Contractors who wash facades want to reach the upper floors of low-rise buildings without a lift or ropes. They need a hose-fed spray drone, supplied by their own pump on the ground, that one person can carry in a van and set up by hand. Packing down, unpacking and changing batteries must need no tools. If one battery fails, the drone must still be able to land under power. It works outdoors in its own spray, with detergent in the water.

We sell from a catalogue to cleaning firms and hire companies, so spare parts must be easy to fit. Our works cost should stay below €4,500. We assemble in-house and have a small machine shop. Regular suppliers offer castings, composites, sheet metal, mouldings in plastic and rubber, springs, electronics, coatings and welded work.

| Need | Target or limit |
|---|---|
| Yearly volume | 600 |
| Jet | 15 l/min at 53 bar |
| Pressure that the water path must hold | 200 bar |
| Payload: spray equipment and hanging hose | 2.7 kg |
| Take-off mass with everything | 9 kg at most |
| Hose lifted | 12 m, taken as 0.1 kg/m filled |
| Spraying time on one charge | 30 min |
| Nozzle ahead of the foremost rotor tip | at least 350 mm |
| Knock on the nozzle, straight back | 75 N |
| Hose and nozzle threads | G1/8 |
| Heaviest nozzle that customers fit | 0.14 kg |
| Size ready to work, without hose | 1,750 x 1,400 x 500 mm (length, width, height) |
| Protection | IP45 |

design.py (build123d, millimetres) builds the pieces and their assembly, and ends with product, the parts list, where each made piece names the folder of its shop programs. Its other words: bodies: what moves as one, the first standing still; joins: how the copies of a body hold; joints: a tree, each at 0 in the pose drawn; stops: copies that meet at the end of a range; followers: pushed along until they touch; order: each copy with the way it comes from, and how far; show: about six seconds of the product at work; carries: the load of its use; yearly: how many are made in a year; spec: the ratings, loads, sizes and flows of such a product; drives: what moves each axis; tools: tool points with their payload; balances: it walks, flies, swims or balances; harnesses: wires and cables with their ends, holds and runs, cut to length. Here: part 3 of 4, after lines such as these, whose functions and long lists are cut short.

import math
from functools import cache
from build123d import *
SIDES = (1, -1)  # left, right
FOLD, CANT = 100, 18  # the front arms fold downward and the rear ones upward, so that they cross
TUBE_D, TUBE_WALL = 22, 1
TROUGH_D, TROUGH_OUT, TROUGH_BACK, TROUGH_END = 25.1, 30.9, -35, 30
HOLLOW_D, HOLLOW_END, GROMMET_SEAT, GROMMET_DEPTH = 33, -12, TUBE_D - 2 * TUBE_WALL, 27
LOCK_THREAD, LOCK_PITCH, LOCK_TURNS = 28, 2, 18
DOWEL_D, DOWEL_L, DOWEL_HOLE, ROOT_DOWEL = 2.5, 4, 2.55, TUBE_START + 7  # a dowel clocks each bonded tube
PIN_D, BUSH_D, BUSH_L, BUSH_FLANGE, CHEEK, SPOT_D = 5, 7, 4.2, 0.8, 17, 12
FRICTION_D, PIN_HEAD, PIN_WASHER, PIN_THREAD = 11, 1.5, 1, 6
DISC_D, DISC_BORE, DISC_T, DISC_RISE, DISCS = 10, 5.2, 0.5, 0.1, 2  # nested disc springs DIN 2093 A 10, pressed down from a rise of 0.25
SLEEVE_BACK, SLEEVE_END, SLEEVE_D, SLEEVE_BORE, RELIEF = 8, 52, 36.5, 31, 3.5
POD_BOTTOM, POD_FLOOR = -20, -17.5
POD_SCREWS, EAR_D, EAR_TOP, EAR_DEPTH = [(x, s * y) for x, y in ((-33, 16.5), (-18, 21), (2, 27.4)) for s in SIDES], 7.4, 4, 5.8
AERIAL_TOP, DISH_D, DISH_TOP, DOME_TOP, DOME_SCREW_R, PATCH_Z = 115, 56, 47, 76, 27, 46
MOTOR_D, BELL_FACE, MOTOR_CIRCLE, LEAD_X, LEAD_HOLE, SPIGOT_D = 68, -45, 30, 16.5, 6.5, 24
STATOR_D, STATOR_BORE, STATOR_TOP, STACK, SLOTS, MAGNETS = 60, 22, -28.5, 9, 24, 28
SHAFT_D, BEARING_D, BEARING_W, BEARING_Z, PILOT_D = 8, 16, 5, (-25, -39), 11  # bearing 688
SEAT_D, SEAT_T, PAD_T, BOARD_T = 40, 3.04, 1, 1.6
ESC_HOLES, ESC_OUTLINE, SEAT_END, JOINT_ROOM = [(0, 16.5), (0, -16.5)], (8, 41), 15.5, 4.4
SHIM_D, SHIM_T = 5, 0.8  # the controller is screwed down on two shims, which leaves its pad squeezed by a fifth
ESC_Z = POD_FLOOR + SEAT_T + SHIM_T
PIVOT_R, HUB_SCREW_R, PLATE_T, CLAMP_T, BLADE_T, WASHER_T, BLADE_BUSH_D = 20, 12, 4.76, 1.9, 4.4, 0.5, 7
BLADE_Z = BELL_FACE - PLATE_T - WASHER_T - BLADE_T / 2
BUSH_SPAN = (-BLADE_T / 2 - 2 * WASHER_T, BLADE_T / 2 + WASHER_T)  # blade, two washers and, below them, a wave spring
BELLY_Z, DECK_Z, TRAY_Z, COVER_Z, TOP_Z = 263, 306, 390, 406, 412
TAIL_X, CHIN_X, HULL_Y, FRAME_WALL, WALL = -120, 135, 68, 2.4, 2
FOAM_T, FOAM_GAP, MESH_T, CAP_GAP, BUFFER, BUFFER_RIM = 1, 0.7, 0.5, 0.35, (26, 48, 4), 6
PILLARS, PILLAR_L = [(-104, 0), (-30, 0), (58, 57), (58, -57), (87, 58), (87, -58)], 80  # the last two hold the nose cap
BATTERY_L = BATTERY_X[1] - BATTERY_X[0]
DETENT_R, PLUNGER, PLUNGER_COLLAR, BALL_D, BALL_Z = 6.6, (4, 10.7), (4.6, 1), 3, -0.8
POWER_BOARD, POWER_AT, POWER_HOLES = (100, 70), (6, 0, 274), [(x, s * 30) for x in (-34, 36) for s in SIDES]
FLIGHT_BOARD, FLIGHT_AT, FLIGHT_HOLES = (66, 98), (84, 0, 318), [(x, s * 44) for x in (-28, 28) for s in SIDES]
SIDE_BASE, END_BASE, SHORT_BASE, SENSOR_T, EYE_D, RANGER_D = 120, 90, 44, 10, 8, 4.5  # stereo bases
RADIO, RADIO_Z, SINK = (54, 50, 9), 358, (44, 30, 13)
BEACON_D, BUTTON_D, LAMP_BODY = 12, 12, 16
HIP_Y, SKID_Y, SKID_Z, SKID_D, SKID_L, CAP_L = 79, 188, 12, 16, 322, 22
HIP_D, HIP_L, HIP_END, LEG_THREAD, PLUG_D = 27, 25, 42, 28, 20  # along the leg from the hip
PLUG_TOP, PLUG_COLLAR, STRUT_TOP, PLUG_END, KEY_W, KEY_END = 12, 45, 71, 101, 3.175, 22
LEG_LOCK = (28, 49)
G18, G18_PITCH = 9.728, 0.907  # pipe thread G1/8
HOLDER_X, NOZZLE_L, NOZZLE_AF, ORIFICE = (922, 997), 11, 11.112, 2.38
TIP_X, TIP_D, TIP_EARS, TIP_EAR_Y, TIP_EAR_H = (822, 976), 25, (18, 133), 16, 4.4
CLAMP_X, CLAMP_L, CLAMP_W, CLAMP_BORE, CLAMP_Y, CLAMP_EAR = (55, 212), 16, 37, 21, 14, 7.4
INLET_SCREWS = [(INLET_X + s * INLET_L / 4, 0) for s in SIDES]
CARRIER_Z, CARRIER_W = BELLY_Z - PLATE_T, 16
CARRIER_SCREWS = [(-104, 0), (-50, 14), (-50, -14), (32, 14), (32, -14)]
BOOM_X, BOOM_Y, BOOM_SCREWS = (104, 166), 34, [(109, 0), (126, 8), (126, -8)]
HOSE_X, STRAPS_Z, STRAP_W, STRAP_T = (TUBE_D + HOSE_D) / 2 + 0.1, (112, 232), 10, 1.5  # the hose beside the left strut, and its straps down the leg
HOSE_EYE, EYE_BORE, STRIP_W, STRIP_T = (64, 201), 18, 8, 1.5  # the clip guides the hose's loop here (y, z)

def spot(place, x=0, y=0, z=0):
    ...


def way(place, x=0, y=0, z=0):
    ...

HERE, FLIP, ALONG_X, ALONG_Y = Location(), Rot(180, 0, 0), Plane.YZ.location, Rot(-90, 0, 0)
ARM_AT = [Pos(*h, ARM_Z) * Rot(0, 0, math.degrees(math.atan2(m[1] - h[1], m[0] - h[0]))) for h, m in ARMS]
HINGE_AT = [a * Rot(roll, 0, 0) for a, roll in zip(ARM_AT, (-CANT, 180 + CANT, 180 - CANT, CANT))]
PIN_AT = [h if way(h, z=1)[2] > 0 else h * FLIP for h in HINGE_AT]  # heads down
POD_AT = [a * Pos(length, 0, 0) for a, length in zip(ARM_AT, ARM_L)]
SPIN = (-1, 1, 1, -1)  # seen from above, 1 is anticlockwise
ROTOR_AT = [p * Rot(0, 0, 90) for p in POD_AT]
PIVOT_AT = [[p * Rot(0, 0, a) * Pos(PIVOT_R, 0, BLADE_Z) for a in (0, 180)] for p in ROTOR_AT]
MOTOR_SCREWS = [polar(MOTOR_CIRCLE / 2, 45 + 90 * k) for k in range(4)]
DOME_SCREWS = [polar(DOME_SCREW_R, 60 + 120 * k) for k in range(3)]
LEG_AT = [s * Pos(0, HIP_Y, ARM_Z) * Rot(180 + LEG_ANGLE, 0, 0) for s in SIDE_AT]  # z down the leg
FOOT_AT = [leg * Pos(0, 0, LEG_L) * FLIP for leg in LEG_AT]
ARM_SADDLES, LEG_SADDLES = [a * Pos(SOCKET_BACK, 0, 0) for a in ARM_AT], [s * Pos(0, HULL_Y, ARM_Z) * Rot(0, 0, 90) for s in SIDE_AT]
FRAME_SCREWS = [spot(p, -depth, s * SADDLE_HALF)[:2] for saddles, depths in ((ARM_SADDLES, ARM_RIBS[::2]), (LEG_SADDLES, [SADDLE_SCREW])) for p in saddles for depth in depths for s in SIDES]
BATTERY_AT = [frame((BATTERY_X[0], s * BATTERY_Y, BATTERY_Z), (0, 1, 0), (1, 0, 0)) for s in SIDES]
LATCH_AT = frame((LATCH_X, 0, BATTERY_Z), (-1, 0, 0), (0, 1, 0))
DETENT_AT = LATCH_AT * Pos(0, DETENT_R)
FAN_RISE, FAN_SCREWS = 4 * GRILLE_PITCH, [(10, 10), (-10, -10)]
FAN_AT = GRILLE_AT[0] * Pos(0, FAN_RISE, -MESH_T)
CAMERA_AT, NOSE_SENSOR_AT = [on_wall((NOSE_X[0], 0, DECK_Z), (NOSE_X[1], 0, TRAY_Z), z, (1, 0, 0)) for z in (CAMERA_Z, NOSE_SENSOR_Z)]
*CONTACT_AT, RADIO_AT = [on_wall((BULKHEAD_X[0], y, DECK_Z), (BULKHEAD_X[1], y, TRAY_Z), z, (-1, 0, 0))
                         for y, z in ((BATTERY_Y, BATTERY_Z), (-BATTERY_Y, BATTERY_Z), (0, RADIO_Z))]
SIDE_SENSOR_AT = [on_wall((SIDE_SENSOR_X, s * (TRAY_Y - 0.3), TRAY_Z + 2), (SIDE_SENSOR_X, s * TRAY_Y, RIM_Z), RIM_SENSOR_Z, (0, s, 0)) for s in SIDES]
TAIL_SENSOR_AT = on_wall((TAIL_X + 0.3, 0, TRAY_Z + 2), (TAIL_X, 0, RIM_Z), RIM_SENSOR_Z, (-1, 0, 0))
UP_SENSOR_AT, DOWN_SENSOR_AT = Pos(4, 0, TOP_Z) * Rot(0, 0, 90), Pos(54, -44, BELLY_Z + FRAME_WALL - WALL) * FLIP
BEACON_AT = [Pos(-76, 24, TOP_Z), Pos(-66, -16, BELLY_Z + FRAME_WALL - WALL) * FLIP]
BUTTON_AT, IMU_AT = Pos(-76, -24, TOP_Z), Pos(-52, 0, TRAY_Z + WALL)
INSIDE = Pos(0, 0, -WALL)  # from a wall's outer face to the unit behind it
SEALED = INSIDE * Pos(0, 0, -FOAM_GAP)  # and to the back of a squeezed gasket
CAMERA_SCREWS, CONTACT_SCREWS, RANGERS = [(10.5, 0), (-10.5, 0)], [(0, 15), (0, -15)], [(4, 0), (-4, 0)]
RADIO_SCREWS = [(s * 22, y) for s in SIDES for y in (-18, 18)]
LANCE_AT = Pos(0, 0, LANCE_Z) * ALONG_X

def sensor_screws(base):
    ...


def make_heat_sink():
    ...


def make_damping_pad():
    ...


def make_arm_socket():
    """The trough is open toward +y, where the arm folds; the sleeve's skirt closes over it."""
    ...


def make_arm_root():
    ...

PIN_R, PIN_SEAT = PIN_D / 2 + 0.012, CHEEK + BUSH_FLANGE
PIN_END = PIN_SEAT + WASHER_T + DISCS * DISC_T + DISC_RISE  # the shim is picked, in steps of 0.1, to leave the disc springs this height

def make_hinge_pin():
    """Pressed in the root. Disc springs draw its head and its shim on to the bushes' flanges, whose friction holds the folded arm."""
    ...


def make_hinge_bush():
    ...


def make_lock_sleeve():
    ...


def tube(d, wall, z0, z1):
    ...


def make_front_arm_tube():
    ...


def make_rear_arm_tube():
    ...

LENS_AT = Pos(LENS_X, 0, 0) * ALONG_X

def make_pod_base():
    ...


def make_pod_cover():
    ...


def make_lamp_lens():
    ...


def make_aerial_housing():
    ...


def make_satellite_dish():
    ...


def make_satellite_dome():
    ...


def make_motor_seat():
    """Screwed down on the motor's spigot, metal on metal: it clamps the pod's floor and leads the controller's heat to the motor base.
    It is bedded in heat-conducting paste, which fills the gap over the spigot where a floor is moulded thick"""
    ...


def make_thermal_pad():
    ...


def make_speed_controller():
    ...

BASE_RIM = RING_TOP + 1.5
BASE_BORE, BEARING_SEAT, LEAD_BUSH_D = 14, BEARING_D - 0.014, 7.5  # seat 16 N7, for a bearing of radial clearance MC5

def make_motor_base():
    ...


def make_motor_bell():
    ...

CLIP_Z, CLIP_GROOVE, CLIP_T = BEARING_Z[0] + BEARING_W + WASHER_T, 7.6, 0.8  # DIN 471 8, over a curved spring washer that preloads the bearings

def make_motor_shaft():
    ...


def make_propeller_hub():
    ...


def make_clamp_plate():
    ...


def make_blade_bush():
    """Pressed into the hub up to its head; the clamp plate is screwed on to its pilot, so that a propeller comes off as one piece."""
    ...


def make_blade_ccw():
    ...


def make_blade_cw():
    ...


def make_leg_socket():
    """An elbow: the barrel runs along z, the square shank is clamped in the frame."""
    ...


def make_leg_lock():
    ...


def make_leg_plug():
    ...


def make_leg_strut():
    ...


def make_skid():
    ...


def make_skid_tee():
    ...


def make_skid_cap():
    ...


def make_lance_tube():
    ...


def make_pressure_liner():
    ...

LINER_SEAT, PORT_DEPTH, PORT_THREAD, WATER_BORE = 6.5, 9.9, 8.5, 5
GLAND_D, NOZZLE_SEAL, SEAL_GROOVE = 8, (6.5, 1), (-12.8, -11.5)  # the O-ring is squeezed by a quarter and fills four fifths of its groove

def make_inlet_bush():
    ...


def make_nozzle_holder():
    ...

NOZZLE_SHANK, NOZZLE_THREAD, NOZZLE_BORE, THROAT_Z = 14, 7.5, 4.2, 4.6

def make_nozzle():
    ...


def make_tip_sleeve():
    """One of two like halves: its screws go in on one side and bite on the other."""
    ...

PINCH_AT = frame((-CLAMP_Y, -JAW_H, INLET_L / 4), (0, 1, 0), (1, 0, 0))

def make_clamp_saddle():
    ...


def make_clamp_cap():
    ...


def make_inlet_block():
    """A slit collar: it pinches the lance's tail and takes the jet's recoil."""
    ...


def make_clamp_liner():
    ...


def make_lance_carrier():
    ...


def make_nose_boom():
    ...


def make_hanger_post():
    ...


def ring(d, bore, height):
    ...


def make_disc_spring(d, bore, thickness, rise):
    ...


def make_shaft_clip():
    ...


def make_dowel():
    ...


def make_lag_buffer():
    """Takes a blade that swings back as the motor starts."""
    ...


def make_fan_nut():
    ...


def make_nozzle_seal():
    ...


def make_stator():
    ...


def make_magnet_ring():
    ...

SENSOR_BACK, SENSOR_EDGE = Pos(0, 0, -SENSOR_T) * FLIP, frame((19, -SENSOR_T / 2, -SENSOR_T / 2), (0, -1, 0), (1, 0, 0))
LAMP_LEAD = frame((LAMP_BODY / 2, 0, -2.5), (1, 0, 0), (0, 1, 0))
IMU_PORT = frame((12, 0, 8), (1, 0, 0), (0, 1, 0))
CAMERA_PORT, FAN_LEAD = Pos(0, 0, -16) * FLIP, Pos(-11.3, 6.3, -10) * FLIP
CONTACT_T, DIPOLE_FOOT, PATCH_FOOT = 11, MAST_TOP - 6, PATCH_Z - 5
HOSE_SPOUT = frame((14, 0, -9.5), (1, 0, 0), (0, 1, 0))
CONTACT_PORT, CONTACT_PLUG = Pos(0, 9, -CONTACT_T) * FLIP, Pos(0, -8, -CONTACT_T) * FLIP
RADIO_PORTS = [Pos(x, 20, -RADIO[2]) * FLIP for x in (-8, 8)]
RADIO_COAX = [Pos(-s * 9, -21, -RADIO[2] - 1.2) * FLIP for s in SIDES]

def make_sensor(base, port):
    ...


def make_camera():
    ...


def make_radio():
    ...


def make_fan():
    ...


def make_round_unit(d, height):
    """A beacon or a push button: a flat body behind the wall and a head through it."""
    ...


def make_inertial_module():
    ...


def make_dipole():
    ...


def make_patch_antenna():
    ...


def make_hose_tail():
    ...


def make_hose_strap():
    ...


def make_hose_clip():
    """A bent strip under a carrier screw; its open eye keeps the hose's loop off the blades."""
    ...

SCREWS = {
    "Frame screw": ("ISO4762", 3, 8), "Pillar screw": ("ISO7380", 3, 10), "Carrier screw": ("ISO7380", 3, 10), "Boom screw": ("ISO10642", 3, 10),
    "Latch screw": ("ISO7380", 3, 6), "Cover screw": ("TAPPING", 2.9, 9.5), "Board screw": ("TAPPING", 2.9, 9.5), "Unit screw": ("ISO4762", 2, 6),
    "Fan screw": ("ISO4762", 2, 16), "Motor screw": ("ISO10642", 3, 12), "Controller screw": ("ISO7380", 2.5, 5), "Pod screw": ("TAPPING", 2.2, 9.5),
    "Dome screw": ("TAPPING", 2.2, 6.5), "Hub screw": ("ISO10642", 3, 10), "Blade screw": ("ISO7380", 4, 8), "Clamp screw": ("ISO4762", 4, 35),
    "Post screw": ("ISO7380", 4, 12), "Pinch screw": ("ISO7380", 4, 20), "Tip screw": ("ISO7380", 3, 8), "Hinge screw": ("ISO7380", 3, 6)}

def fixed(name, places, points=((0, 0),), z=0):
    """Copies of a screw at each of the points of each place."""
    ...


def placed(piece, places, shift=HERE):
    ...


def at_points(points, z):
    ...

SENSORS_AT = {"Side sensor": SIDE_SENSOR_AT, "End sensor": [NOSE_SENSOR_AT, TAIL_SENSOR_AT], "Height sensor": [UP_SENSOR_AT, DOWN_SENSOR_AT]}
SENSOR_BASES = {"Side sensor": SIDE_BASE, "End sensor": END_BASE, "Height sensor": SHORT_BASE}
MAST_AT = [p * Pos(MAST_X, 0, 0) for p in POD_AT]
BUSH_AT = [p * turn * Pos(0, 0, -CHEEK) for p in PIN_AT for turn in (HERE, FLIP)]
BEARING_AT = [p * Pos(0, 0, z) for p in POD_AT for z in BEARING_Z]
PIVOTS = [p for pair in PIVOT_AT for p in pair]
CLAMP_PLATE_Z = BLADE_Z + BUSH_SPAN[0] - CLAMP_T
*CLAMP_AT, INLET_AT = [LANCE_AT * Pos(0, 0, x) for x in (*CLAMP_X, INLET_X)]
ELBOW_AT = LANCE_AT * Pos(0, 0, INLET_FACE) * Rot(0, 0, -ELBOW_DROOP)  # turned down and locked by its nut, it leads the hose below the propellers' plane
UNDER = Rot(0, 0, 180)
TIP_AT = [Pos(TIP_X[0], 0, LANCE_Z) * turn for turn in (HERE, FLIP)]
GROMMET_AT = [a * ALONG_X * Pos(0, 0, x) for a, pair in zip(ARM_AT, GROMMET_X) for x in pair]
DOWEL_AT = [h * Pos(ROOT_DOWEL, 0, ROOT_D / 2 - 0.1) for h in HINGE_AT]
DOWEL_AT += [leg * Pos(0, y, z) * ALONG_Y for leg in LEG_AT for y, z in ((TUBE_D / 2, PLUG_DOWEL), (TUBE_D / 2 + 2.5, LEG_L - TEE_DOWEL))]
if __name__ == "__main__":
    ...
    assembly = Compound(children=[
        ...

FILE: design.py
        *fixed("Board screw", [Pos(FLIGHT_AT)], FLIGHT_HOLES, BOARD_T),  # Board screw
        RADIO_AT * INSIDE * make_radio(),  # Radio-1
        RADIO_AT * INSIDE * Pos(0, 0, -RADIO[2]) * FLIP * make_heat_sink(),  # Heat sink-1
        FAN_AT * INSIDE * make_fan(),  # Fan-1
        CAMERA_AT * INSIDE * make_camera(),  # Pilot camera-1
        IMU_AT * make_damping_pad(),  # Damping pad-1
        IMU_AT * make_inertial_module(),  # Inertial module-1
        BUTTON_AT * SEALED * make_round_unit(BUTTON_D, 3.9),  # Power button-1
        *placed(make_round_unit(BEACON_D, 6), [BEACON_AT[0] * SEALED, BEACON_AT[1] * INSIDE]),  # Beacon
        *placed(make_sensor(SIDE_BASE, SENSOR_BACK), SENSORS_AT["Side sensor"], INSIDE),  # Side sensor
        *placed(make_sensor(END_BASE, SENSOR_BACK), SENSORS_AT["End sensor"], INSIDE),  # End sensor
        *placed(make_sensor(SHORT_BASE, SENSOR_EDGE), SENSORS_AT["Height sensor"], INSIDE),  # Height sensor
        *[s for name, base in SENSOR_BASES.items() for s in fixed("Unit screw", SENSORS_AT[name], sensor_screws(base))],  # Unit screw
        *fixed("Unit screw", [CAMERA_AT], CAMERA_SCREWS),  # Unit screw
        *fixed("Unit screw", CONTACT_AT, CONTACT_SCREWS),  # Unit screw
        *fixed("Unit screw", [RADIO_AT], RADIO_SCREWS),  # Unit screw
        *fixed("Fan screw", [FAN_AT], FAN_SCREWS, MESH_T),  # Fan screw
        *placed(make_fan_nut(), [FAN_AT * INSIDE * p for p in at_points(FAN_SCREWS, -10)], FLIP),  # Fan nut

        *placed(make_arm_socket(), HINGE_AT),  # Arm socket
        *placed(make_hinge_bush(), BUSH_AT),  # Hinge bush
        *placed(make_hinge_pin(), PIN_AT),  # Hinge pin
        *placed(ring(FRICTION_D, PIN_D + 0.1, WASHER_T), PIN_AT, Pos(0, 0, PIN_SEAT)),  # Hinge shim
        *placed(make_disc_spring(DISC_D, DISC_BORE, DISC_T, DISC_RISE), [p * Pos(0, 0, i * DISC_T) for p in PIN_AT for i in range(DISCS)], Pos(0, 0, PIN_SEAT + WASHER_T)),  # Hinge spring
        *placed(ring(FRICTION_D, 3.2, PIN_WASHER), PIN_AT, Pos(0, 0, PIN_END)),  # Hinge washer
        *fixed("Hinge screw", PIN_AT, z=PIN_END + PIN_WASHER),  # Hinge screw
        *placed(make_arm_root(), HINGE_AT),  # Arm root
        *placed(make_lock_sleeve(), ARM_AT, ALONG_X),  # Lock sleeve
        *placed(make_front_arm_tube(), ARM_AT[:2], ALONG_X),  # Front arm tube
        *placed(make_rear_arm_tube(), ARM_AT[2:], ALONG_X),  # Rear arm tube
        *placed(make_dowel(), DOWEL_AT, FLIP),  # Tube dowel
        *placed(tube(GROMMET_SEAT + 0.8, 7.7, -2.5, 2.5), GROMMET_AT),  # Grommet

        *placed(make_pod_base(), POD_AT),  # Pod base
        *placed(make_pod_cover(), POD_AT),  # Pod cover
        *placed(make_lamp_lens(), POD_AT, LENS_AT),  # Lamp lens
        *placed(make_motor_seat(), POD_AT, Pos(0, 0, POD_FLOOR)),  # Motor seat
        *placed(make_thermal_pad(), POD_AT, Pos(0, 0, POD_FLOOR + SEAT_T)),  # Thermal pad
        *placed(ring(SHIM_D, 2.7, SHIM_T), [p * Pos(*at) for p in POD_AT for at in ESC_HOLES], Pos(0, 0, POD_FLOOR + SEAT_T)),  # Controller shim
        *placed(make_speed_controller(), POD_AT, Pos(0, 0, ESC_Z)),  # Speed controller
        *fixed("Motor screw", POD_AT, MOTOR_SCREWS, POD_FLOOR + SEAT_T - 0.04),  # Motor screw
        *fixed("Controller screw", POD_AT, ESC_HOLES, ESC_Z + BOARD_T),  # Controller screw
        *fixed("Pod screw", POD_AT, POD_SCREWS, EAR_TOP),  # Pod screw
        *placed(make_dipole(), MAST_AT[:2]),  # Radio aerial
        *placed(make_aerial_housing(), MAST_AT[:2]),  # Aerial housing
        *placed(make_satellite_dish(), MAST_AT[2:]),  # Satellite dish
        *placed(make_patch_antenna(), MAST_AT[2:]),  # Satellite antenna
        *placed(make_satellite_dome(), MAST_AT[2:]),  # Satellite dome
        *fixed("Dome screw", MAST_AT[2:], DOME_SCREWS, DISH_TOP + 2),  # Dome screw

        *placed(make_motor_base(), POD_AT),  # Motor base
        *placed(tube(LEAD_BUSH_D + 0.2, 0.6, BASE_RIM, POD_BOTTOM), POD_AT, Pos(LEAD_X, 0)),  # Lead bush
        *placed(make_stator(), POD_AT),  # Stator
        *placed(ring(BEARING_D, 11, BEARING_W), BEARING_AT),  # Bearing outer ring
        *placed(ring(10.6, SHAFT_D, BEARING_W), BEARING_AT),  # Bearing inner ring
        *placed(make_motor_shaft(), POD_AT),  # Motor shaft
        *placed(ring(10.6, SHAFT_D + 0.1, WASHER_T), POD_AT, Pos(0, 0, CLIP_Z - WASHER_T)),  # Bearing spring
        *placed(make_shaft_clip(), POD_AT, Pos(0, 0, CLIP_Z)),  # Shaft clip
        *placed(make_motor_bell(), ROTOR_AT),  # Motor bell
        *placed(make_magnet_ring(), POD_AT),  # Magnet ring
        *placed(make_propeller_hub(), ROTOR_AT, Pos(0, 0, BELL_FACE - PLATE_T)),  # Propeller hub
        *fixed("Hub screw", [p * FLIP for p in ROTOR_AT], [(0, s * HUB_SCREW_R) for s in SIDES], PLATE_T - BELL_FACE - 0.04),  # Hub screw
        *placed(make_blade_ccw(), PIVOT_AT[1] + PIVOT_AT[2]),  # Blade CCW
        *placed(make_blade_cw(), PIVOT_AT[0] + PIVOT_AT[3]),  # Blade CW
        *placed(make_blade_bush(), PIVOTS),  # Blade bush
        *placed(ring(16, BLADE_BUSH_D + 0.2, WASHER_T), [p * turn for p in PIVOTS for turn in (HERE, FLIP)], Pos(0, 0, BLADE_T / 2)),  # Blade washer
        *placed(ring(14, BLADE_BUSH_D + 0.4, WASHER_T), PIVOTS, Pos(0, 0, BUSH_SPAN[0])),  # Blade spring
        *placed(make_clamp_plate(), ROTOR_AT, Pos(0, 0, CLAMP_PLATE_Z)),  # Clamp plate
        *placed(make_lag_buffer(), ROTOR_AT, Pos(0, 0, CLAMP_PLATE_Z)),  # Lag buffer
        *fixed("Blade screw", [p * FLIP for p in PIVOTS], z=BLADE_Z - CLAMP_PLATE_Z),  # Blade screw

        *placed(make_leg_socket(), LEG_AT),  # Leg socket
        *placed(make_leg_lock(), LEG_AT),  # Leg lock
        *placed(make_leg_plug(), LEG_AT),  # Leg plug
        *placed(make_leg_strut(), LEG_AT),  # Leg strut
        *placed(make_skid_tee(), FOOT_AT),  # Skid tee
        *placed(make_skid(), FOOT_AT, ALONG_X),  # Skid
        *placed(make_skid_cap(), [f * Rot(0, s * 90, 0) for f in FOOT_AT for s in SIDES], Pos(0, 0, SKID_L / 2)),  # Skid cap
        *placed(make_hose_strap(), [LEG_AT[0] * Pos(0, 0, z - STRAP_W / 2) for z in STRAPS_Z]),  # Hose strap

        Pos(0, 0, CARRIER_Z) * make_lance_carrier(),  # Lance carrier-1
        Pos(*CARRIER_SCREWS[0], CARRIER_Z) * make_hose_clip(),  # Hose clip-1
        *fixed("Carrier screw", [p * FLIP for p in at_points(CARRIER_SCREWS[:1], CARRIER_Z - STRIP_T) + at_points(CARRIER_SCREWS[1:], CARRIER_Z)]),  # Carrier screw
        Pos(0, 0, DECK_Z) * make_nose_boom(),  # Nose boom-1
        *fixed("Boom screw", [HERE], BOOM_SCREWS, DECK_Z + PLATE_T - 0.04),  # Boom screw
        *placed(make_hanger_post(), [Pos(CLAMP_X[1], s * CLAMP_Y, CARRIER_Z) for s in SIDES]),  # Hanger post
        *fixed("Post screw", [Pos(CLAMP_X[1], s * CLAMP_Y, DECK_Z + PLATE_T) for s in SIDES]),  # Post screw
        *placed(make_clamp_saddle(), CLAMP_AT),  # Clamp saddle
        *placed(make_clamp_cap(), CLAMP_AT, UNDER),  # Clamp cap
        *placed(make_clamp_liner(), CLAMP_AT),  # Clamp liner
        INLET_AT * make_inlet_block(),  # Inlet block-1
        *fixed("Pinch screw", [INLET_AT * PINCH_AT * FLIP]),  # Pinch screw
        *fixed("Post screw", [HERE], INLET_SCREWS, BELLY_Z),  # Post screw
        *fixed("Clamp screw", [c * Rot(90, 0, 0) for c in CLAMP_AT], [(s * CLAMP_Y, 0) for s in SIDES], CLAMP_EAR),  # Clamp screw
        LANCE_AT * make_lance_tube(),  # Lance tube-1
        LANCE_AT * make_pressure_liner(),  # Pressure liner-1
        LANCE_AT * make_inlet_bush(),  # Inlet bush-1
        LANCE_AT * make_nozzle_holder(),  # Nozzle holder-1
        LANCE_AT * Pos(0, 0, HOLDER_X[1]) * make_nozzle(),  # Nozzle-1
        LANCE_AT * Pos(0, 0, HOLDER_X[1] - (NOZZLE_SHANK + PORT_DEPTH) / 2) * make_nozzle_seal(),  # Nozzle seal-1
        ELBOW_AT * make_hose_tail(),  # Hose tail-1
        *placed(make_tip_sleeve(), TIP_AT),  # Tip sleeve
        *placed(tube(4, 0.5, -4, 0), [t * Pos(x, -TIP_EAR_Y) * FLIP for t in TIP_AT for x in TIP_EARS]),  # Tip insert
        *fixed("Tip screw", TIP_AT, [(x, TIP_EAR_Y) for x in TIP_EARS], TIP_EAR_H),  # Tip screw
    ])

# ---------------------------------------------------------------- product

UP, DOWN, FORE, AFT = [0, 0, 1], [0, 0, -1], [1, 0, 0], [-1, 0, 0]
CORNERS = ("front left", "front right", "rear left", "rear right")
TUBES = ("Front arm tube-1", "Front arm tube-2", "Rear arm tube-1", "Rear arm tube-2")
BLADES = [[f"Blade {'CCW' if SPIN[k] > 0 else 'CW'}-{k // 2 * 2 + i}" for i in (1, 2)] for k in range(4)]
NYLON, SHELL, ALLOY, STAINLESS = "PA6-GF30", "PC-ABS", "aluminium 6061-T6", "stainless steel 304"
BLACK, GREY, ANODISED, WHITE = "#1c1c1e plastic", "#3a3b3f plastic", "#1a1a1c anodised", "#dcdcd6 paint"


def of(name, k=0, count=1):
    """The names of the k-th set of count copies."""
    return [f"{name}-{k * count + i + 1}" for i in range(count)]


def made(material, finish, *names):
    return {n: {"folder": n.lower().replace(" ", "_"), "material": material, "finish": finish} for n in names}


def unit(name, grams, finish=BLACK, material="ABS", **more):
    return {"bought": name, "grams": grams, "finish": finish, "material": material, **more}


def thread(d, pitch, z0, z1, points=((0, 0),), male=False):
    return [{"male": male, "d": d, "pitch": pitch, "from": [x, y, z0], "to": [x, y, z1]} for x, y in points]


def put(copies, source=None, travel=30):
    return {"put": [copies] if isinstance(copies, str) else copies, **({"from": source, "travel": travel} if source else {})}


def group(name, *steps):
    return {"group": name, "steps": list(steps)}


PIECES = {
    **made(NYLON, "#2a2b2e plastic", "Belly", "Deck"),
    **made(SHELL, GREY, "Housing", "Sensor tray", "Top cover", "Nose cap"),
    **made(SHELL + " V0", "#242427 plastic", "Battery shell", "Battery lid"),
    **made(NYLON, BLACK, "Battery latch", "Lock sleeve", "Pod base", "Pod cover", "Blade CCW", "Blade CW", "Leg socket", "Leg lock", "Skid tee", "Tip sleeve"),
    **made("ASA", BLACK, "Aerial housing", "Satellite dish", "Satellite dome"),
    **made("PC", "#2fe59a plastic", "Lamp lens"),
    **made("rubber EPDM", "black rubber", "Skid cap", "Clamp liner"),
    **made("silicone", "grey rubber", "Thermal pad"),
    **made("foam", "black rubber", "Damping pad", "Cover gasket", "Nose seal", "Pack buffer", "Housing gasket", "Hatch gasket", "Chin gasket", "Front gasket", "Rear gasket", "Tail gasket",
           "Socket seal", "Leg seal", "Side sensor gasket", "End sensor gasket", "Height sensor gasket", "Camera gasket", "Button gasket"),
    **made("fabric", "black fabric", "Fan mesh", "Grille mesh"),
    **made("acetal (POM)", BLACK, "Hinge bush"),
    **made(ALLOY, ANODISED, "Arm socket", "Arm root", "Motor base", "Motor bell", "Propeller hub", "Clamp plate", "Leg plug", "Heat sink",
           "Lance carrier", "Nose boom", "Hanger post", "Inlet block"),
    **made(ALLOY, "aluminium", "Motor seat", "Clamp saddle", "Clamp cap"),
    **made("aluminium 7075-T6", "#ee1414 paint", "Lance tube"),
    **made(STAINLESS, "stainless steel", "Pressure liner", "Inlet bush", "Nozzle holder"),
    **made("stainless steel 303", "stainless steel", "Blade bush"),
    **made("stainless steel 420", "stainless steel", "Hinge pin", "Motor shaft", "Nozzle"),
    **made("FR4", "green", "Power board", "Flight board", "Speed controller"),
    **{n: {"bought": f"{kind} {d}x{length} stainless" if kind == "TAPPING" else f"{kind} M{d}x{length} stainless with locking patch",
           "finish": "stainless steel" if n == "Clamp screw" else "blackened steel"} for n, (kind, d, length) in SCREWS.items()},
    **{n + " insert": {"bought": "INSERT M3x6"} for n in ("Frame", "Carrier", "Deck", "Latch")},
    **{n: unit(f"stereo camera and infrared ranger, {base} mm base, CAN, 5 V 1 W", 8 + base // 10, threads=thread(2, 0.4, 0, -5, sensor_screws(base))) for n, base in SENSOR_BASES.items()},
    **{n: unit(f"roll-wrapped carbon tube {d} x {d - 2 * TUBE_WALL}, lacquered, {work}", grams, WHITE, "carbon fibre") for n, d, work, grams in (
        ("Front arm tube", TUBE_D, "cut and drilled as a front arm", 24), ("Rear arm tube", TUBE_D, "cut and drilled as a rear arm", 21),
        ("Leg strut", TUBE_D, "cut and drilled as a strut", 21), ("Skid", SKID_D, "cut to length", 24))},
    "Tube dowel": {"bought": f"ISO2338 {DOWEL_D}x{DOWEL_L}", "material": STAINLESS, "finish": "blackened steel"},
    "Frame sleeve": unit("knurled, flanged compression limiter M3, 4 x 2.5, flange 6.8", 0.2, "stainless steel", STAINLESS),
    **{n: unit("ball spring plunger 4 x 10.7 with collar, stroke 0.9, 13 to 19 N", grams, "stainless steel", STAINLESS) for n, grams in (("Detent body", 0.6), ("Detent ball", 0.1))},
    "Tip insert": {"bought": "INSERT M3x4"},
    "Latch spring": unit("disc spring washer DIN 2093 C 16 stainless, 8.2 x 16 x 0.4, free height 0.9, 130 N at 0.6", 0.5, "blackened steel", "stainless spring steel 301"),
    "Latch washer": unit("large washer 3.2 x 15 x 1", 1.3, "blackened steel", STAINLESS),
    "Hinge shim": unit("shim washer 5.1 x 11 x 0.5", 0.3, "stainless steel", STAINLESS),
    "Hinge spring": unit("disc spring washer DIN 2093 A 10 stainless, 5.2 x 10 x 0.5, free height 0.75, 245 N at 0.6", 0.2, "blackened steel", "stainless spring steel 301"),
    "Hinge washer": unit("large washer 3.2 x 11 x 1", 0.7, "blackened steel", STAINLESS),
    "Shaft clip": unit("circlip DIN 471 8 x 0.8 stainless", 0.2, "stainless steel", "stainless spring steel 301", flexible=True),
    "Bearing spring": unit("curved spring washer 8.1 x 10.6 x 0.3, free height 0.95, 20 N at 0.5", 0.1, "stainless steel", "stainless spring steel 301"),
    "Lag buffer": unit("push-in rubber buffer 13 x 5.6 for a hole of 7", 1, "black rubber", "rubber EPDM"),
    **{f"Bearing {n} ring": unit("BEARING 688 2RS stainless, radial clearance MC5", grams, "stainless steel", "stainless steel 420") for n, grams in (("outer", 2.4), ("inner", 1.5))},
    "Stator": unit("frameless outrunner motor 6009, 24 slots, 28 poles, epoxy coated, 120 rpm/V, 52 V 750 W", 135, "copper", "copper"),
    "Magnet ring": unit("frameless outrunner motor 6009, 24 slots, 28 poles, epoxy coated, 120 rpm/V, 52 V 750 W", 63, "#1a1a1c paint", "mild steel S235"),
    "Blade washer": unit("PTFE washer 7.2 x 16 x 0.5", 0.2, "white plastic", "PTFE"),
    "Blade spring": unit("wave spring washer 7.4 x 14, free height 1.4, 40 N at 0.5", 0.2, "blackened steel", "stainless spring steel 301"),
    "Controller shim": unit("shim washer 2.7 x 5 x 0.8", 0.1, "stainless steel", STAINLESS),
    "Fan nut": {"bought": "ISO4032 M2 stainless"},
    "Nozzle seal": {"bought": f"ORING {NOZZLE_SEAL[0]}x{NOZZLE_SEAL[1]}", "material": "rubber EPDM"},
    "Grommet": unit("slit rubber cable grommet 21 x 5, bore 5.4", 1.8, "black rubber", "rubber EPDM"),
    "Lead bush": unit("rubber cable sleeve 7.5 x 6, bore 6.5", 0.1, "black rubber", "rubber EPDM"),
    "Pillar": unit("hexagon spacer M3 x 80, male and female", 5.7, "aluminium", ALLOY, threads=thread(3, 0.5, 0, -7.5, male=True) + thread(3, 0.5, PILLAR_L, PILLAR_L - 9)),
    "Cell block": unit("lithium polymer battery 12S 52.8 V 5935 mAh 274 Wh with protection board, fuse, thermistor, gauge with data pin, main switch with wake pin, and floating socket", 1265, "aluminium", ALLOY),
    "Battery contact": unit("blade battery connector 60 V 60 A with XT60 and signal sockets", 12, threads=thread(2, 0.4, 0, -5, CONTACT_SCREWS)),
    "Radio": unit("video and control radio 2.4 and 5.8 GHz, 12 V 7 W", 45, "aluminium", ALLOY, threads=thread(2, 0.4, 0, -5, RADIO_SCREWS)),
    "Pilot camera": unit("pilot camera module 1080p, 5 V 1 W", 14, threads=thread(2, 0.4, 0, -5, CAMERA_SCREWS)),
    "Fan": unit("fan 25 x 25 x 10, 12 V 1 W, IP55", 7),
    "Inertial module": unit("dual inertial unit with barometer and compass, CAN, 5 V 0.4 W", 22, "aluminium", ALLOY),
    "Power button": unit("sealed two-pole push button 12 mm, 24 V 50 mA, with leads", 3),
    "Beacon": unit("LED beacon 12 V 1 W with leads", 3, "white plastic", "PC"),

    "Radio aerial": unit("sleeve dipole antenna 2.4 and 5.8 GHz, SMA", 6, "brass"),
    "Satellite antenna": unit("active GNSS patch antenna, SMA", 28, "#c9b79c plastic"),
    "Hose tail": unit("adjustable hose elbow DN5, G1/8 male stud ISO 1179-3 with lock nut and sealing ring, 200 bar", 19, "blackened steel", STAINLESS, threads=thread(G18, G18_PITCH, 0, 7, male=True)),
    "Hose strap": unit("hook-and-loop strap 10 x 150", 2, "black fabric", "fabric"),
    "Hose clip": unit("stainless strip 8 x 1.5, bent to an open eye of 18 and drilled 3.4", 14, "stainless steel", STAINLESS),
}
PIECES["Arm root"]["threads"] = [{"male": True, "d": LOCK_THREAD, "pitch": LOCK_PITCH, "from": [SLEEVE_END, 0, 0], "to": [TROUGH_END + 1.5, 0, 0]}]
PIECES["Lock sleeve"]["threads"] = thread(LOCK_THREAD, LOCK_PITCH, TROUGH_END, SLEEVE_END)
PIECES["Leg socket"]["threads"] = thread(LEG_THREAD, LOCK_PITCH, HIP_END, HIP_L + RELIEF, male=True)
PIECES["Leg lock"]["threads"] = thread(LEG_THREAD, LOCK_PITCH, LEG_LOCK[0], PLUG_COLLAR - RELIEF)
PIECES["Nozzle"]["threads"] = thread(G18, G18_PITCH, -NOZZLE_THREAD, -2, male=True)
PIECES["Nozzle holder"]["threads"] = thread(G18, G18_PITCH, HOLDER_X[1], HOLDER_X[1] - PORT_THREAD)

BODIES, JOINS, JOINTS, STOPS, DRIVES = {"frame": ["Belly-1"]}, [], [], [], []
ARM_STEPS, POD_STEPS, PROPELLER_STEPS, HIP_STEPS, LEG_STEPS, BATTERY_STEPS = [], [], [], [], [], []
PARKED = (35, -35, -28, 28)  # rotor angles at which the folded blades lie beside their arm
BLADE_SWING = (-131, 112)  # a blade lags until it meets the buffer, and leads until it meets the hub


def stowed(k):
    """What comes before arm k folds: its blades are laid together beside it, and its sleeve is screwed back."""
    c = CORNERS[k]
    return {f"{c} blade 1": 90, f"{c} blade 2": -90, f"{c} rotor": PARKED[k], f"{c} lock": 360 * LOCK_TURNS}


for k, c in enumerate(CORNERS):
    n, pod, hinge, out = k + 1, POD_AT[k], HINGE_AT[k], way(ARM_AT[k], x=1)
    outer, inner, bushes, washers = of("Bearing outer ring", k, 2), of("Bearing inner ring", k, 2), of("Hinge bush", k, 2), of("Blade washer", k, 4)
    grommets, posts, discs, pin_up = of("Grommet", k, 2), of("Blade bush", k, 2), of("Hinge spring", k, DISCS), way(PIN_AT[k], z=1)
    if k < 2:
        mast = [f"Radio aerial-{n}", f"Aerial housing-{n}"]
        JOINS += [[piece, f"Pod cover-{n}", "glue"] for piece in mast]
    else:
        mast = [f"Satellite dish-{n - 2}", f"Satellite antenna-{n - 2}", f"Satellite dome-{n - 2}", *of("Dome screw", k - 2, 3)]
        JOINS += [[mast[0], f"Pod cover-{n}", "glue"], [mast[1], mast[0], "glue"]]
    BODIES[f"{c} arm"] = [f"{p}-{n}" for p in ("Arm root", "Pod base", "Pod cover", "Lamp lens", "Motor seat", "Thermal pad", "Speed controller", "Motor base", "Lead bush", "Stator",
                                               "Hinge pin", "Hinge shim", "Hinge washer", "Hinge screw", "Tube dowel")]
    BODIES[f"{c} arm"] += [TUBES[k], grommets[1], *discs, *outer, *mast, *of("Motor screw", k, 4), *of("Controller screw", k, 2), *of("Controller shim", k, 2), *of("Pod screw", k, 6)]
    BODIES[f"{c} sleeve"] = [f"Lock sleeve-{n}"]
    BODIES[f"{c} rotor"] = [f"{p}-{n}" for p in ("Motor bell", "Motor shaft", "Bearing spring", "Shaft clip", "Magnet ring", "Propeller hub", "Clamp plate", "Lag buffer")]
    BODIES[f"{c} rotor"] += [*inner, *washers, *of("Hub screw", k, 2), *of("Blade bush", k, 2), *of("Blade spring", k, 2), *of("Blade screw", k, 2)]
    JOINS += [[TUBES[k], f"Arm root-{n}", "glue"], [TUBES[k], f"Pod base-{n}", "glue"], [f"Lamp lens-{n}", f"Pod base-{n}", "glue"],
              [f"Stator-{n}", f"Motor base-{n}", "glue"], [f"Magnet ring-{n}", f"Motor bell-{n}", "glue"], [f"Motor shaft-{n}", f"Motor bell-{n}", "press"],
              [f"Lead bush-{n}", f"Motor base-{n}", "press"], [grommets[0], f"Arm socket-{n}", "press"], [grommets[1], TUBES[k], "press"], *[[b, f"Arm socket-{n}", "press"] for b in bushes],
              *[[b, f"Motor base-{n}", "press"] for b in outer], [f"Shaft clip-{n}", f"Motor shaft-{n}", "snap"], *[[b, f"Propeller hub-{n}", "press"] for b in posts],
              [f"Lag buffer-{n}", f"Clamp plate-{n}", "snap"], [f"Hinge pin-{n}", f"Arm root-{n}", "press"], [f"Tube dowel-{n}", f"Arm root-{n}", "glue"], [f"Socket seal-{n}", f"Arm socket-{n}", "glue"]]
    first = {**stowed(k + 2), f"{CORNERS[k + 2]} fold": FOLD} if k < 2 else {}  # the rear arms fold first
    JOINTS += [
        {"name": f"{c} fold", "type": "hinge", "on": "frame", "moves": f"{c} arm", "at": spot(hinge), "axis": way(hinge, z=1), "range": [0, FOLD],
         "after": {**first, **stowed(k)}, "holds_by": [f"Hinge shim-{n}", bushes[1]]},  # in flight the sleeve locks it
        {"name": f"{c} lock", "type": "screw", "on": f"{c} arm", "moves": f"{c} sleeve", "at": spot(hinge, x=TROUGH_END), "axis": out, "pitch": LOCK_PITCH,
         "range": [0, 360 * LOCK_TURNS], "comes_out": True},  # after eleven turns it is off its thread, and is slid the rest of the way
        {"name": f"{c} rotor", "type": "hinge", "on": f"{c} arm", "moves": f"{c} rotor", "at": spot(pod, z=STATOR_TOP), "axis": UP}]
    for i in (0, 1):
        BODIES[f"{c} blade {i + 1}"] = [BLADES[k][i]]
        JOINTS.append({"name": f"{c} blade {i + 1}", "type": "hinge", "on": f"{c} rotor", "moves": f"{c} blade {i + 1}", "at": spot(PIVOT_AT[k][i]), "axis": UP,
                       "range": sorted(SPIN[k] * angle for angle in BLADE_SWING), "holds_by": [washers[2 * i], BLADES[k][i]]})
    STOPS += [{"joint": f"{c} fold", "at": angle, "between": [f"Arm root-{n}", f"Arm socket-{n}"]} for angle in (0, FOLD)]
    # Hovering at 9 kg against the jet, a rotor on the hose's side takes up to 26 N, 0.74 N m and 10 A at 3340 rpm; the motor's 750 W give 48 N and 1.4 N m.
    DRIVES.append({"joint": f"{c} rotor", "by": [f"Stator-{n}", f"Magnet ring-{n}"], "rated": 0.8, "peak": 1.4, "speed": 4600 * 6, "brake": False})
    ARM_STEPS += [
        group(f"bell {n}", put(f"Motor bell-{n}"), put(f"Motor shaft-{n}", DOWN, 40), put(f"Magnet ring-{n}", UP)),
        group(f"motor {n}", put(f"Motor base-{n}"), put(f"Lead bush-{n}", UP), put([outer[0], inner[0]], UP), put([outer[1], inner[1]], DOWN), put(f"Stator-{n}", DOWN),
              put(f"@bell {n}", DOWN, 40), put(f"Bearing spring-{n}", UP), put(f"Shaft clip-{n}", UP)),
        group(f"arm {n}", put(f"Arm socket-{n}"), put(bushes[0], way(PIN_AT[k], z=-1)), put(bushes[1], pin_up), put(f"Arm root-{n}", out, 50),
              put(f"Hinge pin-{n}", way(PIN_AT[k], z=-1), 50), *[put(p, pin_up) for p in (f"Hinge shim-{n}", *discs, f"Hinge washer-{n}", f"Hinge screw-{n}")],
              put(f"Lock sleeve-{n}", out, 100), put(TUBES[k], out, 50), put(f"Tube dowel-{n}", way(hinge, z=1)), put(f"Socket seal-{n}", way(pod, x=-1), 50),
              put(grommets[0], way(pod, x=-1)), put(grommets[1], out), put(f"Pod base-{n}", DOWN), put(f"@motor {n}", DOWN), put(f"Motor seat-{n}", UP, 45),
              put(of("Motor screw", k, 4), UP, 50), put(f"Thermal pad-{n}", UP, 45), put(of("Controller shim", k, 2), UP, 45),
              put(f"Speed controller-{n}", UP, 45), put(of("Controller screw", k, 2), UP, 45)),
        put(f"@arm {n}", UP, 80)]
    POD_STEPS += [put(f"Lamp lens-{n}", UP), put(f"Pod cover-{n}", UP, 40), put(of("Pod screw", k, 6), UP, 50), *[put(piece, UP, 100) for piece in mast]]
    PROPELLER_STEPS += [group(f"plate {n}", put(f"Clamp plate-{n}"), put(f"Lag buffer-{n}", UP)),
                        group(f"propeller {n}", put(f"Propeller hub-{n}"), put(posts, UP), put(washers[::2], DOWN), put(BLADES[k], DOWN), put(washers[1::2], DOWN),
                              put(of("Blade spring", k, 2), DOWN), put(f"@plate {n}", DOWN), put(of("Blade screw", k, 2), DOWN)),  # blades are paired by moment, and it is balanced
                        put(f"@propeller {n}", DOWN), put(of("Hub screw", k, 2), DOWN)]

BODIES["latch"], BODIES["detent"] = ["Battery latch-1"], ["Detent ball-1"]
JOINTS += [{"name": "battery latch", "type": "hinge", "on": "frame", "moves": "latch", "at": spot(LATCH_AT), "axis": AFT, "range": [0, 90], "holds_by": ["Detent ball-1", "Battery latch-1"]},
           {"name": "latch detent", "type": "slide", "on": "frame", "moves": "detent", "at": spot(DETENT_AT, z=BALL_Z), "axis": AFT, "range": [-0.8, 0.1]}]
STOPS += [{"joint": "battery latch", "at": angle, "between": ["Battery latch-1", "Housing-1"]} for angle in (0, 90)]

for k, side in enumerate(("left", "right")):
    n, shells, caps, down = k + 1, [f"Battery shell-{k + 1}", f"Battery lid-{k + 1}"], of("Skid cap", k, 2), way(LEG_AT[k], z=1)
    dowels, inward = of("Tube dowel", k + 2, 2), way(LEG_AT[k], y=1)
    BODIES[f"{side} battery"] = [*shells, f"Cell block-{n}"]
    JOINTS.append({"name": f"{side} battery", "type": "slide", "on": "frame", "moves": f"{side} battery", "at": spot(BATTERY_AT[k], x=BATTERY_L / 2), "axis": AFT,
                   "range": [0, 150], "comes_out": True, "after": {"battery latch": 90}})
    JOINS += [[*shells, "weld"], *[[f"Cell block-{n}", shell, "glue"] for shell in shells],  # welded ultrasonically, on an energy director that is not drawn
              [f"Leg plug-{n}", f"Leg strut-{n}", "glue"], [f"Leg strut-{n}", f"Skid tee-{n}", "glue"],
              [dowels[0], f"Leg plug-{n}", "glue"], [dowels[1], f"Skid tee-{n}", "glue"], [f"Leg seal-{n}", f"Leg socket-{n}", "glue"],
              [f"Skid-{n}", f"Skid tee-{n}", "glue"], *[[cap, f"Skid-{n}", "press"] for cap in caps]]
    LEG_STEPS += [group(f"leg {n}", put(f"Leg plug-{n}"), put(f"Leg lock-{n}", down, 80), put(f"Leg strut-{n}", down, 40), *([put(of("Hose strap", 0, 2), down, 200)] if k == 0 else []), put(f"Skid tee-{n}", down, 40), put(dowels, inward),
                        put(f"Skid-{n}", FORE, 200), put(caps[0], way(FOOT_AT[k], x=1)), put(caps[1], way(FOOT_AT[k], x=-1))), put(f"@leg {n}", down, 50)]
    HIP_STEPS += [group(f"hip {n}", put(f"Leg socket-{n}"), put(f"Leg seal-{n}", way(LEG_SADDLES[k], x=-1), 40)), put(f"@hip {n}", UP, 80)]
    BATTERY_STEPS += [group(f"battery {n}", put(shells[0]), put(f"Cell block-{n}", [0, -1, 0], 50), put(shells[1], [0, -1, 0], 50)), put(f"@battery {n}", AFT, 160)]

DECK_INSERTS, FRAME_SLEEVES = of("Deck insert", 0, len(PILLARS + BOOM_SCREWS)), of("Frame sleeve", 0, len(FRAME_SCREWS))
RIM_GASKETS = ["Chin gasket-1", *of("Front gasket", 0, 2), *of("Rear gasket", 0, 2), "Tail gasket-1"]
GASKET_OF = {**{f"{name}-{n}": f"{name} gasket-{n}" for name in SENSOR_BASES for n in (1, 2)},
             "Pilot camera-1": "Camera gasket-1", "Power button-1": "Button gasket-1", "Beacon-1": "Button gasket-2", "Deck-1": "Hatch gasket-1", "Housing-1": "Housing gasket-1"}
JOINS += [[gasket, host, "glue"] for host, gasket in GASKET_OF.items()] + [[gasket, "Belly-1", "glue"] for gasket in RIM_GASKETS]
JOINS += [["Detent body-1", "Housing-1", "press"], *[[sleeve, "Deck-1", "press"] for sleeve in FRAME_SLEEVES]]
JOINS += [[i, host, "press"] for host, inserts in (
    ("Belly-1", of("Frame insert", 0, len(FRAME_SCREWS)) + of("Carrier insert", 0, 5)), ("Deck-1", DECK_INSERTS), ("Housing-1", ["Latch insert-1"]),
    ("Tip sleeve-1", of("Tip insert", 0, 2)), ("Tip sleeve-2", of("Tip insert", 1, 2))) for i in inserts]  # knurled and set hot
JOINS += [[piece, "Sensor tray-1", "glue"] for piece in ("Cover gasket-1", "Nose seal-1")]
JOINS += [[strap, "Leg strut-1", "glue"] for strap in of("Hose strap", 0, 2)]  # by its back, so that it stays on the leg when open
JOINS += [[piece, "Housing-1", "glue"] for piece in ("Fan mesh-1", "Grille mesh-1", *of("Pack buffer", 0, 2))]
JOINS += [["Heat sink-1", "Radio-1", "glue"], ["Damping pad-1", "Sensor tray-1", "glue"], ["Inertial module-1", "Damping pad-1", "glue"],
          ["Beacon-1", "Sensor tray-1", "glue"], ["Beacon-2", "Belly-1", "glue"], ["Power button-1", "Sensor tray-1", "glue"],
          ["Pressure liner-1", "Inlet bush-1", "solder"], ["Pressure liner-1", "Nozzle holder-1", "solder"],  # silver brazed by torch
          ["Inlet bush-1", "Lance tube-1", "glue"], ["Nozzle holder-1", "Lance tube-1", "glue"], ["Inlet block-1", "Lance tube-1", "clamp"],
          *[[liner, "Lance tube-1", "press"] for liner in of("Clamp liner", 0, 2)]]


def with_gasket(copy, wall):
    return group(copy.lower(), put(copy), put(GASKET_OF[copy], way(wall, z=1)))


def behind(copy, wall, pair, push=6.5):
    """A unit, with its gasket if it has one, is lowered behind its wall, pushed into its holes and screwed from outside."""
    first, what = ([with_gasket(copy, wall)], "@" + copy.lower()) if copy in GASKET_OF else ([], copy)
    return [*first, {"put": [what], "path": [way(wall, z=-push), [0, 0, 100]]}, put(of("Unit screw", pair, 2), way(wall, z=1), 15)]


ORDER = [
    put("Belly-1"), put(of("Frame insert", 0, len(FRAME_SCREWS)), UP), put(of("Carrier insert", 0, 5), DOWN),
    with_gasket("Height sensor-2", DOWN_SENSOR_AT), put("@height sensor-2", UP), put(of("Unit screw", 5, 2), DOWN),
    put("Beacon-2", UP), put("Power board-1", UP), put(of("Board screw", 0, 4), UP),
    *HIP_STEPS, *ARM_STEPS, *POD_STEPS, put(RIM_GASKETS, UP),
    group("deck", put("Deck-1"), put(DECK_INSERTS, UP), put(FRAME_SLEEVES, UP), put("Hatch gasket-1", UP)), put("@deck", UP, 60), put(of("Frame screw", 0, len(FRAME_SCREWS)), UP, 40),
    put("Nose boom-1", UP), put(of("Boom screw", 0, len(BOOM_SCREWS)), UP),
    group("housing", put("Housing-1"), put("Latch insert-1", AFT), put(["Detent body-1", "Detent ball-1"], AFT), put("Flight board-1", UP, 100), put(of("Board screw", 1, 4), UP, 100),
          *behind("Battery contact-1", CONTACT_AT[0], 7, 14), *behind("Battery contact-2", CONTACT_AT[1], 8, 14),
          *behind("Pilot camera-1", CAMERA_AT, 6), *behind("End sensor-1", NOSE_SENSOR_AT, 2),
          put(of("Pack buffer", 0, 2), AFT), put("Fan mesh-1", UP, 90), put("Grille mesh-1", UP, 90),
          put("Fan-1", UP, 50), put(of("Fan screw", 0, 2), way(FAN_AT, z=1)), {"put": of("Fan nut", 0, 2), "path": [way(FAN_AT, z=-4), [0, 0, 60]]}),
    put("@housing", UP, 60), *behind("Radio-1", RADIO_AT, 9), put(of("Unit screw", 10, 2), way(RADIO_AT, z=1), 15),
    {"put": ["Heat sink-1"], "path": [[3, 0, 0], [0, 0, 60]]}, put(of("Pillar", 0, 6), UP, 100), put("Housing gasket-1", UP),
    group("tray", put("Sensor tray-1"), *behind("Side sensor-1", SIDE_SENSOR_AT[0], 0), *behind("Side sensor-2", SIDE_SENSOR_AT[1], 1),
          *behind("End sensor-2", TAIL_SENSOR_AT, 3), put("Cover gasket-1", UP), put("Nose seal-1", FORE),
          put("Damping pad-1", UP), put(["Inertial module-1", "Beacon-1", "Power button-1"], UP), put(of("Button gasket", 0, 2), UP)),
    put("@tray", UP), put("Height sensor-1", UP), put("Height sensor gasket-1", UP), put(of("Pillar screw", 0, 4), UP), put("Nose cap-1", UP), put(of("Pillar screw", 2, 2), UP),
    put("Top cover-1", UP), put(of("Cover screw", 0, 6), UP), put(of("Unit screw", 4, 2), UP),
    *LEG_STEPS, *PROPELLER_STEPS,
    put("Lance carrier-1", DOWN), put("Hose clip-1", DOWN), put(of("Carrier screw", 0, 5), DOWN), put(of("Hanger post", 0, 2), DOWN), put(of("Post screw", 0, 2), UP),
    group("liner", put("Pressure liner-1"), put("Inlet bush-1", AFT), put("Nozzle holder-1", FORE)),
    *[group(f"tip {k + 1}", put(f"Tip sleeve-{k + 1}"), put(of("Tip insert", k, 2), way(TIP_AT[k], z=-1))) for k in (0, 1)],
    group("nozzle", put("Nozzle-1"), put("Nozzle seal-1", AFT)),
    group("lance", put("Lance tube-1"), put("@liner", AFT, 1200), put("Clamp liner-2", AFT, 400), put("Clamp liner-1", AFT, 250), put("@nozzle", FORE),
          put("@tip 1", UP), put("@tip 2", DOWN), put(of("Tip screw", 0, 2), UP), put(of("Tip screw", 1, 2), DOWN),
          put(of("Clamp saddle", 0, 2), UP), put("Inlet block-1", AFT), put("Pinch screw-1", DOWN), put("Hose tail-1", AFT)),
    put("@lance", DOWN, 60), put(of("Clamp cap", 0, 2), DOWN), put(of("Clamp screw", 0, 4), DOWN, 45), put(of("Post screw", 1, 2), UP),
    *BATTERY_STEPS, put("Battery latch-1", AFT), put("Latch spring-1", AFT), put("Latch washer-1", AFT), put("Latch screw-1", AFT)]

# ---------------------------------------------------------------- wiring
# VBAT   52.8 V, 28 A: each pack (XT60) feeds the power board through an ideal diode, so that neither charges the other, an empty bay is dead and one alone flies it.
#        A 20 A fuse feeds each speed controller (XT30, 7 A, 17 at peaks), which makes its own 12 V for gate drivers and lamp, and drives its motor's three phases.
# Three converters of 1 A on the power board, each behind a 1.5 A fuse that carries 0.3 A at most, feed the flight board by the link:
# CORE   5 V, 0.3 A: processor, spare gyro and satellite receivers alone; if it fails, +5V takes over through a diode.
# RADIO  12 V, 0.7 A: the radio, which feeds the pilot camera.
# +12V   0.9 A: fan and beacons (a 250 mA fuse each), and the flight board's converter for
# +5V    1.3 A: the six sensors and the inertial module (a 500 mA fuse each), each on its CAN lead.
# One pole of the power button works the main switches in both packs, the other tells the processor, which reads each pack's gauge on a data line.
# In flight the motors are stopped by radio, each through its throttle line.

HARNESSES = []
POWER, FLIGHT = "Power board-1", "Flight board-1"
LINK = [("+12V", "red", 0.8), ("RADIO", "orange", 0.7), ("CORE", "violet", 0.3), *[(f"THROTTLE{n}", "white", 0.01) for n in (1, 2, 3, 4)],
        ("TELEMETRY", "yellow", 0.01), ("SENSE1", "blue", 0.01), ("SENSE2", "blue", 0.01), ("BEACON", "green", 0.01), *[("GND", "black", 0.6)] * 3]


def header(board, number, **more):
    return {"board": board, "ref": f"J{number}", "keyed": "numbered label", **more}


def port(copy, by, place, **more):
    return {"on": copy, "by": by, "at": spot(place), "out": way(place, z=1), "row": way(place, x=1), **more}


def one_to_one(a, b, cores, size="AWG26"):
    return [[net, f"{a}.{pin}", f"{b}.{pin}", f"{size} {colour}", amps] for pin, (net, colour, amps) in enumerate(cores, 1)]


def lead(name, after, a, b, via, cores, size="AWG26", cover="twisted", **holds):
    run = {"via": ["a", *via, "b"], **({"cover": cover} if cover else {})}
    HARNESSES.append({"name": name, "after": after, "ends": {"a": a, "b": b}, "holds": holds, "runs": [run], "wires": one_to_one("a", "b", cores, size)})


def can(number):
    """The cores of the sensor's lead on that socket of the flight board."""
    return (f"FUSED{number}", "red", 0.2), ("CAN_H", "yellow", 0.05), ("CAN_L", "green", 0.05), ("GND", "black", 0.2)


def taped(x, y):
    return {"by": "tape", "on": "Sensor tray-1", "at": [x, y, TRAY_Z + WALL + 1.1], "along": AFT}


def on_side(side, *points):
    return [[x, side * y, z] for x, y, z in points]


# Each coax is drawn out through its mast as the pod is closed and screwed to its antenna there; the slack then goes back into the pod as a loop.
for k, c in enumerate(CORNERS):
    n, side, pod, controller = k + 1, SIDES[k % 2], POD_AT[k], f"Speed controller-{k + 1}"
    if k < 2:
        receiver = port("Radio-1", "U.FL", RADIO_AT * INSIDE * RADIO_COAX[k], exit=DOWN, after="Radio-1")
        aerial = port(f"Radio aerial-{n}", "SMA", MAST_AT[k] * Pos(0, 0, DIPOLE_FOOT) * FLIP)
        dabs = {}
        inboard = on_side(side, (90, 14, 291), (72, 10, 297), (50, 11, 298), (38, 11, 306), (31, 10, 322))
        supply, control, coax, span, loop = 45, 60, 115, 366, 128
    else:
        receiver = header(FLIGHT, 11 + k, exit=[0, side, 0], after="@housing")
        aerial = port(f"Satellite antenna-{n - 2}", "SMA", MAST_AT[k] * Pos(0, 0, PATCH_FOOT) * FLIP)
        dabs = {"dab": {"by": "glue", "on": POWER, "at": [-20, side * 7, POWER_AT[2] + BOARD_T + 0.7], "along": FORE}}
        inboard = [*on_side(side, (-72, 9, 291), (-48, 8, 288)), "dab", 162] + on_side(side, (-8, 12, 284), (10, 12, 296), (34, 15, 302), (42, 22, 314), (46, 40, 324), (58, 50, 325), (69, 55, 326))
        supply, control, coax, span, loop = 37, 50, 74, 336, 133
    HARNESSES.append({
        "name": f"{c} arm", "after": f"@arm {n}",
        "ends": {"supply": header(POWER, n), "control": header(POWER, n + 4), "receiver": receiver,
                 "pads": header(controller, 1), "input": header(controller, 3), "aerial": aerial},
        "holds": {name: {"by": f"Grommet-{2 * k + i + 1}", "at": spot(GROMMET_AT[2 * k + i]), "along": way(pod, x=1)} for i, name in enumerate(("inner", "outer"))} | dabs,
        "runs": [["inner", supply, "supply"], ["inner", control, "control"], ["inner", coax, *inboard, "receiver"],
                 {"via": ["inner", span, spot(HINGE_AT[k], y=6), "outer"], "cover": "braid"},
                 ["outer", 24, "pads"], ["outer", 50, spot(pod, -10, 10, 2), spot(pod, 3, 16, 2), "input"],
                 ["outer", loop, *[spot(pod, *p) for p in ((-12, -6, 4), (2, -15, 7), (20, -11, 8), (23, 6, 8), (8, 13, 9), (0, 4, 10), (11, -1, 10))], "aerial"]],
        "wires": [[f"ARM{n}>VBAT", "supply.2", "pads.1", "AWG16 silicone red", 7], ["GND", "supply.1", "pads.2", "AWG16 silicone black", 7],
                  *one_to_one("control", "input", ((f"THROTTLE{n}>THROTTLE", "white", 0.01), ("TELEMETRY", "yellow", 0.01), ("GND", "black", 0.1)), "AWG28 PTFE")],
        "cables": [{"kind": "coax", "d": 1.13, "from": "receiver", "to": "aerial"}]})
    lead(f"{c} motor", controller, port(f"Stator-{n}", "lead", pod * Pos(LEAD_X, 0, STATOR_TOP) * Rot(0, 0, -90)), header(controller, 2),
         [47, spot(pod, LEAD_X, 0, -10), spot(pod, 9, 0, -1)], (("U", "yellow", 10), ("V", "blue", 10), ("W", "black", 10)), "AWG18 silicone", None)

for k, (name, side) in enumerate(zip(("left", "right"), SIDES)):
    lead(f"{name} pack", POWER, header(POWER, 9 + k), port(f"Battery contact-{k + 1}", "XT60", CONTACT_AT[k] * INSIDE * CONTACT_PLUG, exit=DOWN, after="@housing"),
         [52], (("GND", "black", 14), (f"PACK{k + 1}", "red", 14)), "AWG14 silicone", None)
    lead(f"{name} sensor", "@tray", header(FLIGHT, 2 + k), port(f"Side sensor-{k + 1}", "JST GH 4", SIDE_SENSOR_AT[k] * INSIDE * SENSOR_BACK),
         [140, *on_side(side, (63, 38, 378), (46, 43, 400), (20, 47, 401), (8, 56, 399))], can(2 + k))

# What is plugged in the belly is plugged before the deck goes on; the free ends are led up through the hatch.
lead("link", POWER, header(POWER, 11), header(FLIGHT, 1, after="@housing"), [88, [28, 0, 308], [35, 0, 328], [46, 0, 338]], LINK, cover=None)
lead("lower beacon", POWER, header(POWER, 12), port("Beacon-2", "lead", BEACON_AT[1] * INSIDE * Rot(0, 0, 45) * LAMP_LEAD), [44, [-48, -28, 272]],
     (("BEACON_P", "red", 0.1), ("BEACON_N", "black", 0.1)))
lead("lower sensor", POWER, header(FLIGHT, 8, after="@housing"), port("Height sensor-2", "JST GH 4", DOWN_SENSOR_AT * INSIDE * SENSOR_EDGE),
     [105, [50, -34, 335], [43, -35, 326], [41, -35, 306], [50, -34, 296], [66, -29, 283]], can(8))
lead("nose sensor", "@housing", header(FLIGHT, 7), port("End sensor-1", "JST GH 4", NOSE_SENSOR_AT * INSIDE * SENSOR_BACK), [75, [93, -3, 362], [105, -1, 377]], can(7))
lead("camera", "Heat sink-1", port("Radio-1", "JST GH 5", RADIO_AT * INSIDE * RADIO_PORTS[0], keyed="numbered label"), port("Pilot camera-1", "JST GH 4", CAMERA_AT * INSIDE * CAMERA_PORT, keyed="numbered label"),
     [95, [44, 5, 378], [62, 1, 372], [92, 6, 355]], (("+5V", "red", 0.2), ("VIDEO+", "white", 0.01), ("VIDEO-", "green", 0.01), ("GND", "black", 0.2)))
lead("radio", "Heat sink-1", header(FLIGHT, 9), port("Radio-1", "JST GH 5", RADIO_AT * INSIDE * RADIO_PORTS[1]), [75, [54, -16, 362], [44, -10, 378]],
     (("RADIO", "red", 0.7), ("RADIO_TX", "white", 0.01), ("RADIO_RX", "green", 0.01), *[("GND", "black", 0.3)] * 2))
lead("fan", "@housing", header(FLIGHT, 10), port("Fan-1", "lead", FAN_AT * INSIDE * FAN_LEAD), [72, [54, 38, 352], [47, 52, 370]], (("FUSED10", "red", 0.1), ("GND", "black", 0.1)))
lead("tail sensor", "@tray", header(FLIGHT, 4), port("End sensor-2", "JST GH 4", TAIL_SENSOR_AT * INSIDE * SENSOR_BACK),
     [130, [62, 28, 378], [42, 34, 396], "front", 68, "back", 70, [-88, 33, 396], [-92, 12, 398]], can(4), front=taped(0, 37), back=taped(-66, 37))
lead("inertial module", "@tray", header(FLIGHT, 5), port("Inertial module-1", "JST GH 4", IMU_AT * IMU_PORT),
     [125, [61, -8, 380], [42, -4, 396], "floor", 45], can(5), floor=taped(4, -3))
lead("upper sensor", "Height sensor-1", header(FLIGHT, 6), port("Height sensor-1", "JST GH 4", UP_SENSOR_AT * INSIDE * SENSOR_EDGE), [125, [62, 12, 384], [42, 14, 404]], can(6))
lead("upper beacon", "@tray", header(FLIGHT, 11), port("Beacon-1", "lead", BEACON_AT[0] * SEALED * LAMP_LEAD),
     [115, [54, 21, 376], [38, 16, 395], "floor", 80, [-40, 21, 402]], (("FUSED11", "red", 0.1), ("BEACON_N", "black", 0.1)), floor=taped(4, 11))
HARNESSES.append({
    "name": "button", "after": "@tray",
    "ends": {"button": port("Power button-1", "lead", BUTTON_AT * SEALED * LAMP_LEAD), "board": header(FLIGHT, 12),
             **{name: port(f"Battery contact-{k + 1}", "JST GH 3", CONTACT_AT[k] * INSIDE * CONTACT_PORT, keyed="numbered label") for k, name in enumerate(("left", "right"))}},
    "holds": {"floor": taped(4, -11), "fork": {"at": [52, -26, 378], "along": DOWN}},
    "runs": [{"via": ["button", 80, [-40, -21, 402], "floor", 66, [38, -18, 395], "fork"], "cover": "twisted"}, ["fork", 56, "board"],
             ["fork", 45, [45, -42, 359], "right"], ["fork", 110, [48, -8, 354], [46, 28, 353], [40, 44, 356], "left"]],
    "wires": [*one_to_one("button", "board", (("BUTTON", "white", 0.01), ("GND", "black", 0.01))),
              *[[f"DATA{n}", f"board.{n + 2}", f"{pack}.3", "AWG28 yellow", 0.01] for n, pack in enumerate(("left", "right"), 1)],
              *[[net, f"button.{pin + 2}", f"{pack}.{pin}", f"AWG28 {colour}", 0.01] for pack in ("left", "right") for pin, net, colour in ((1, "WAKE", "blue"), (2, "WAKE_RETURN", "grey"))]]})

HOSE_AT = ELBOW_AT * HOSE_SPOUT
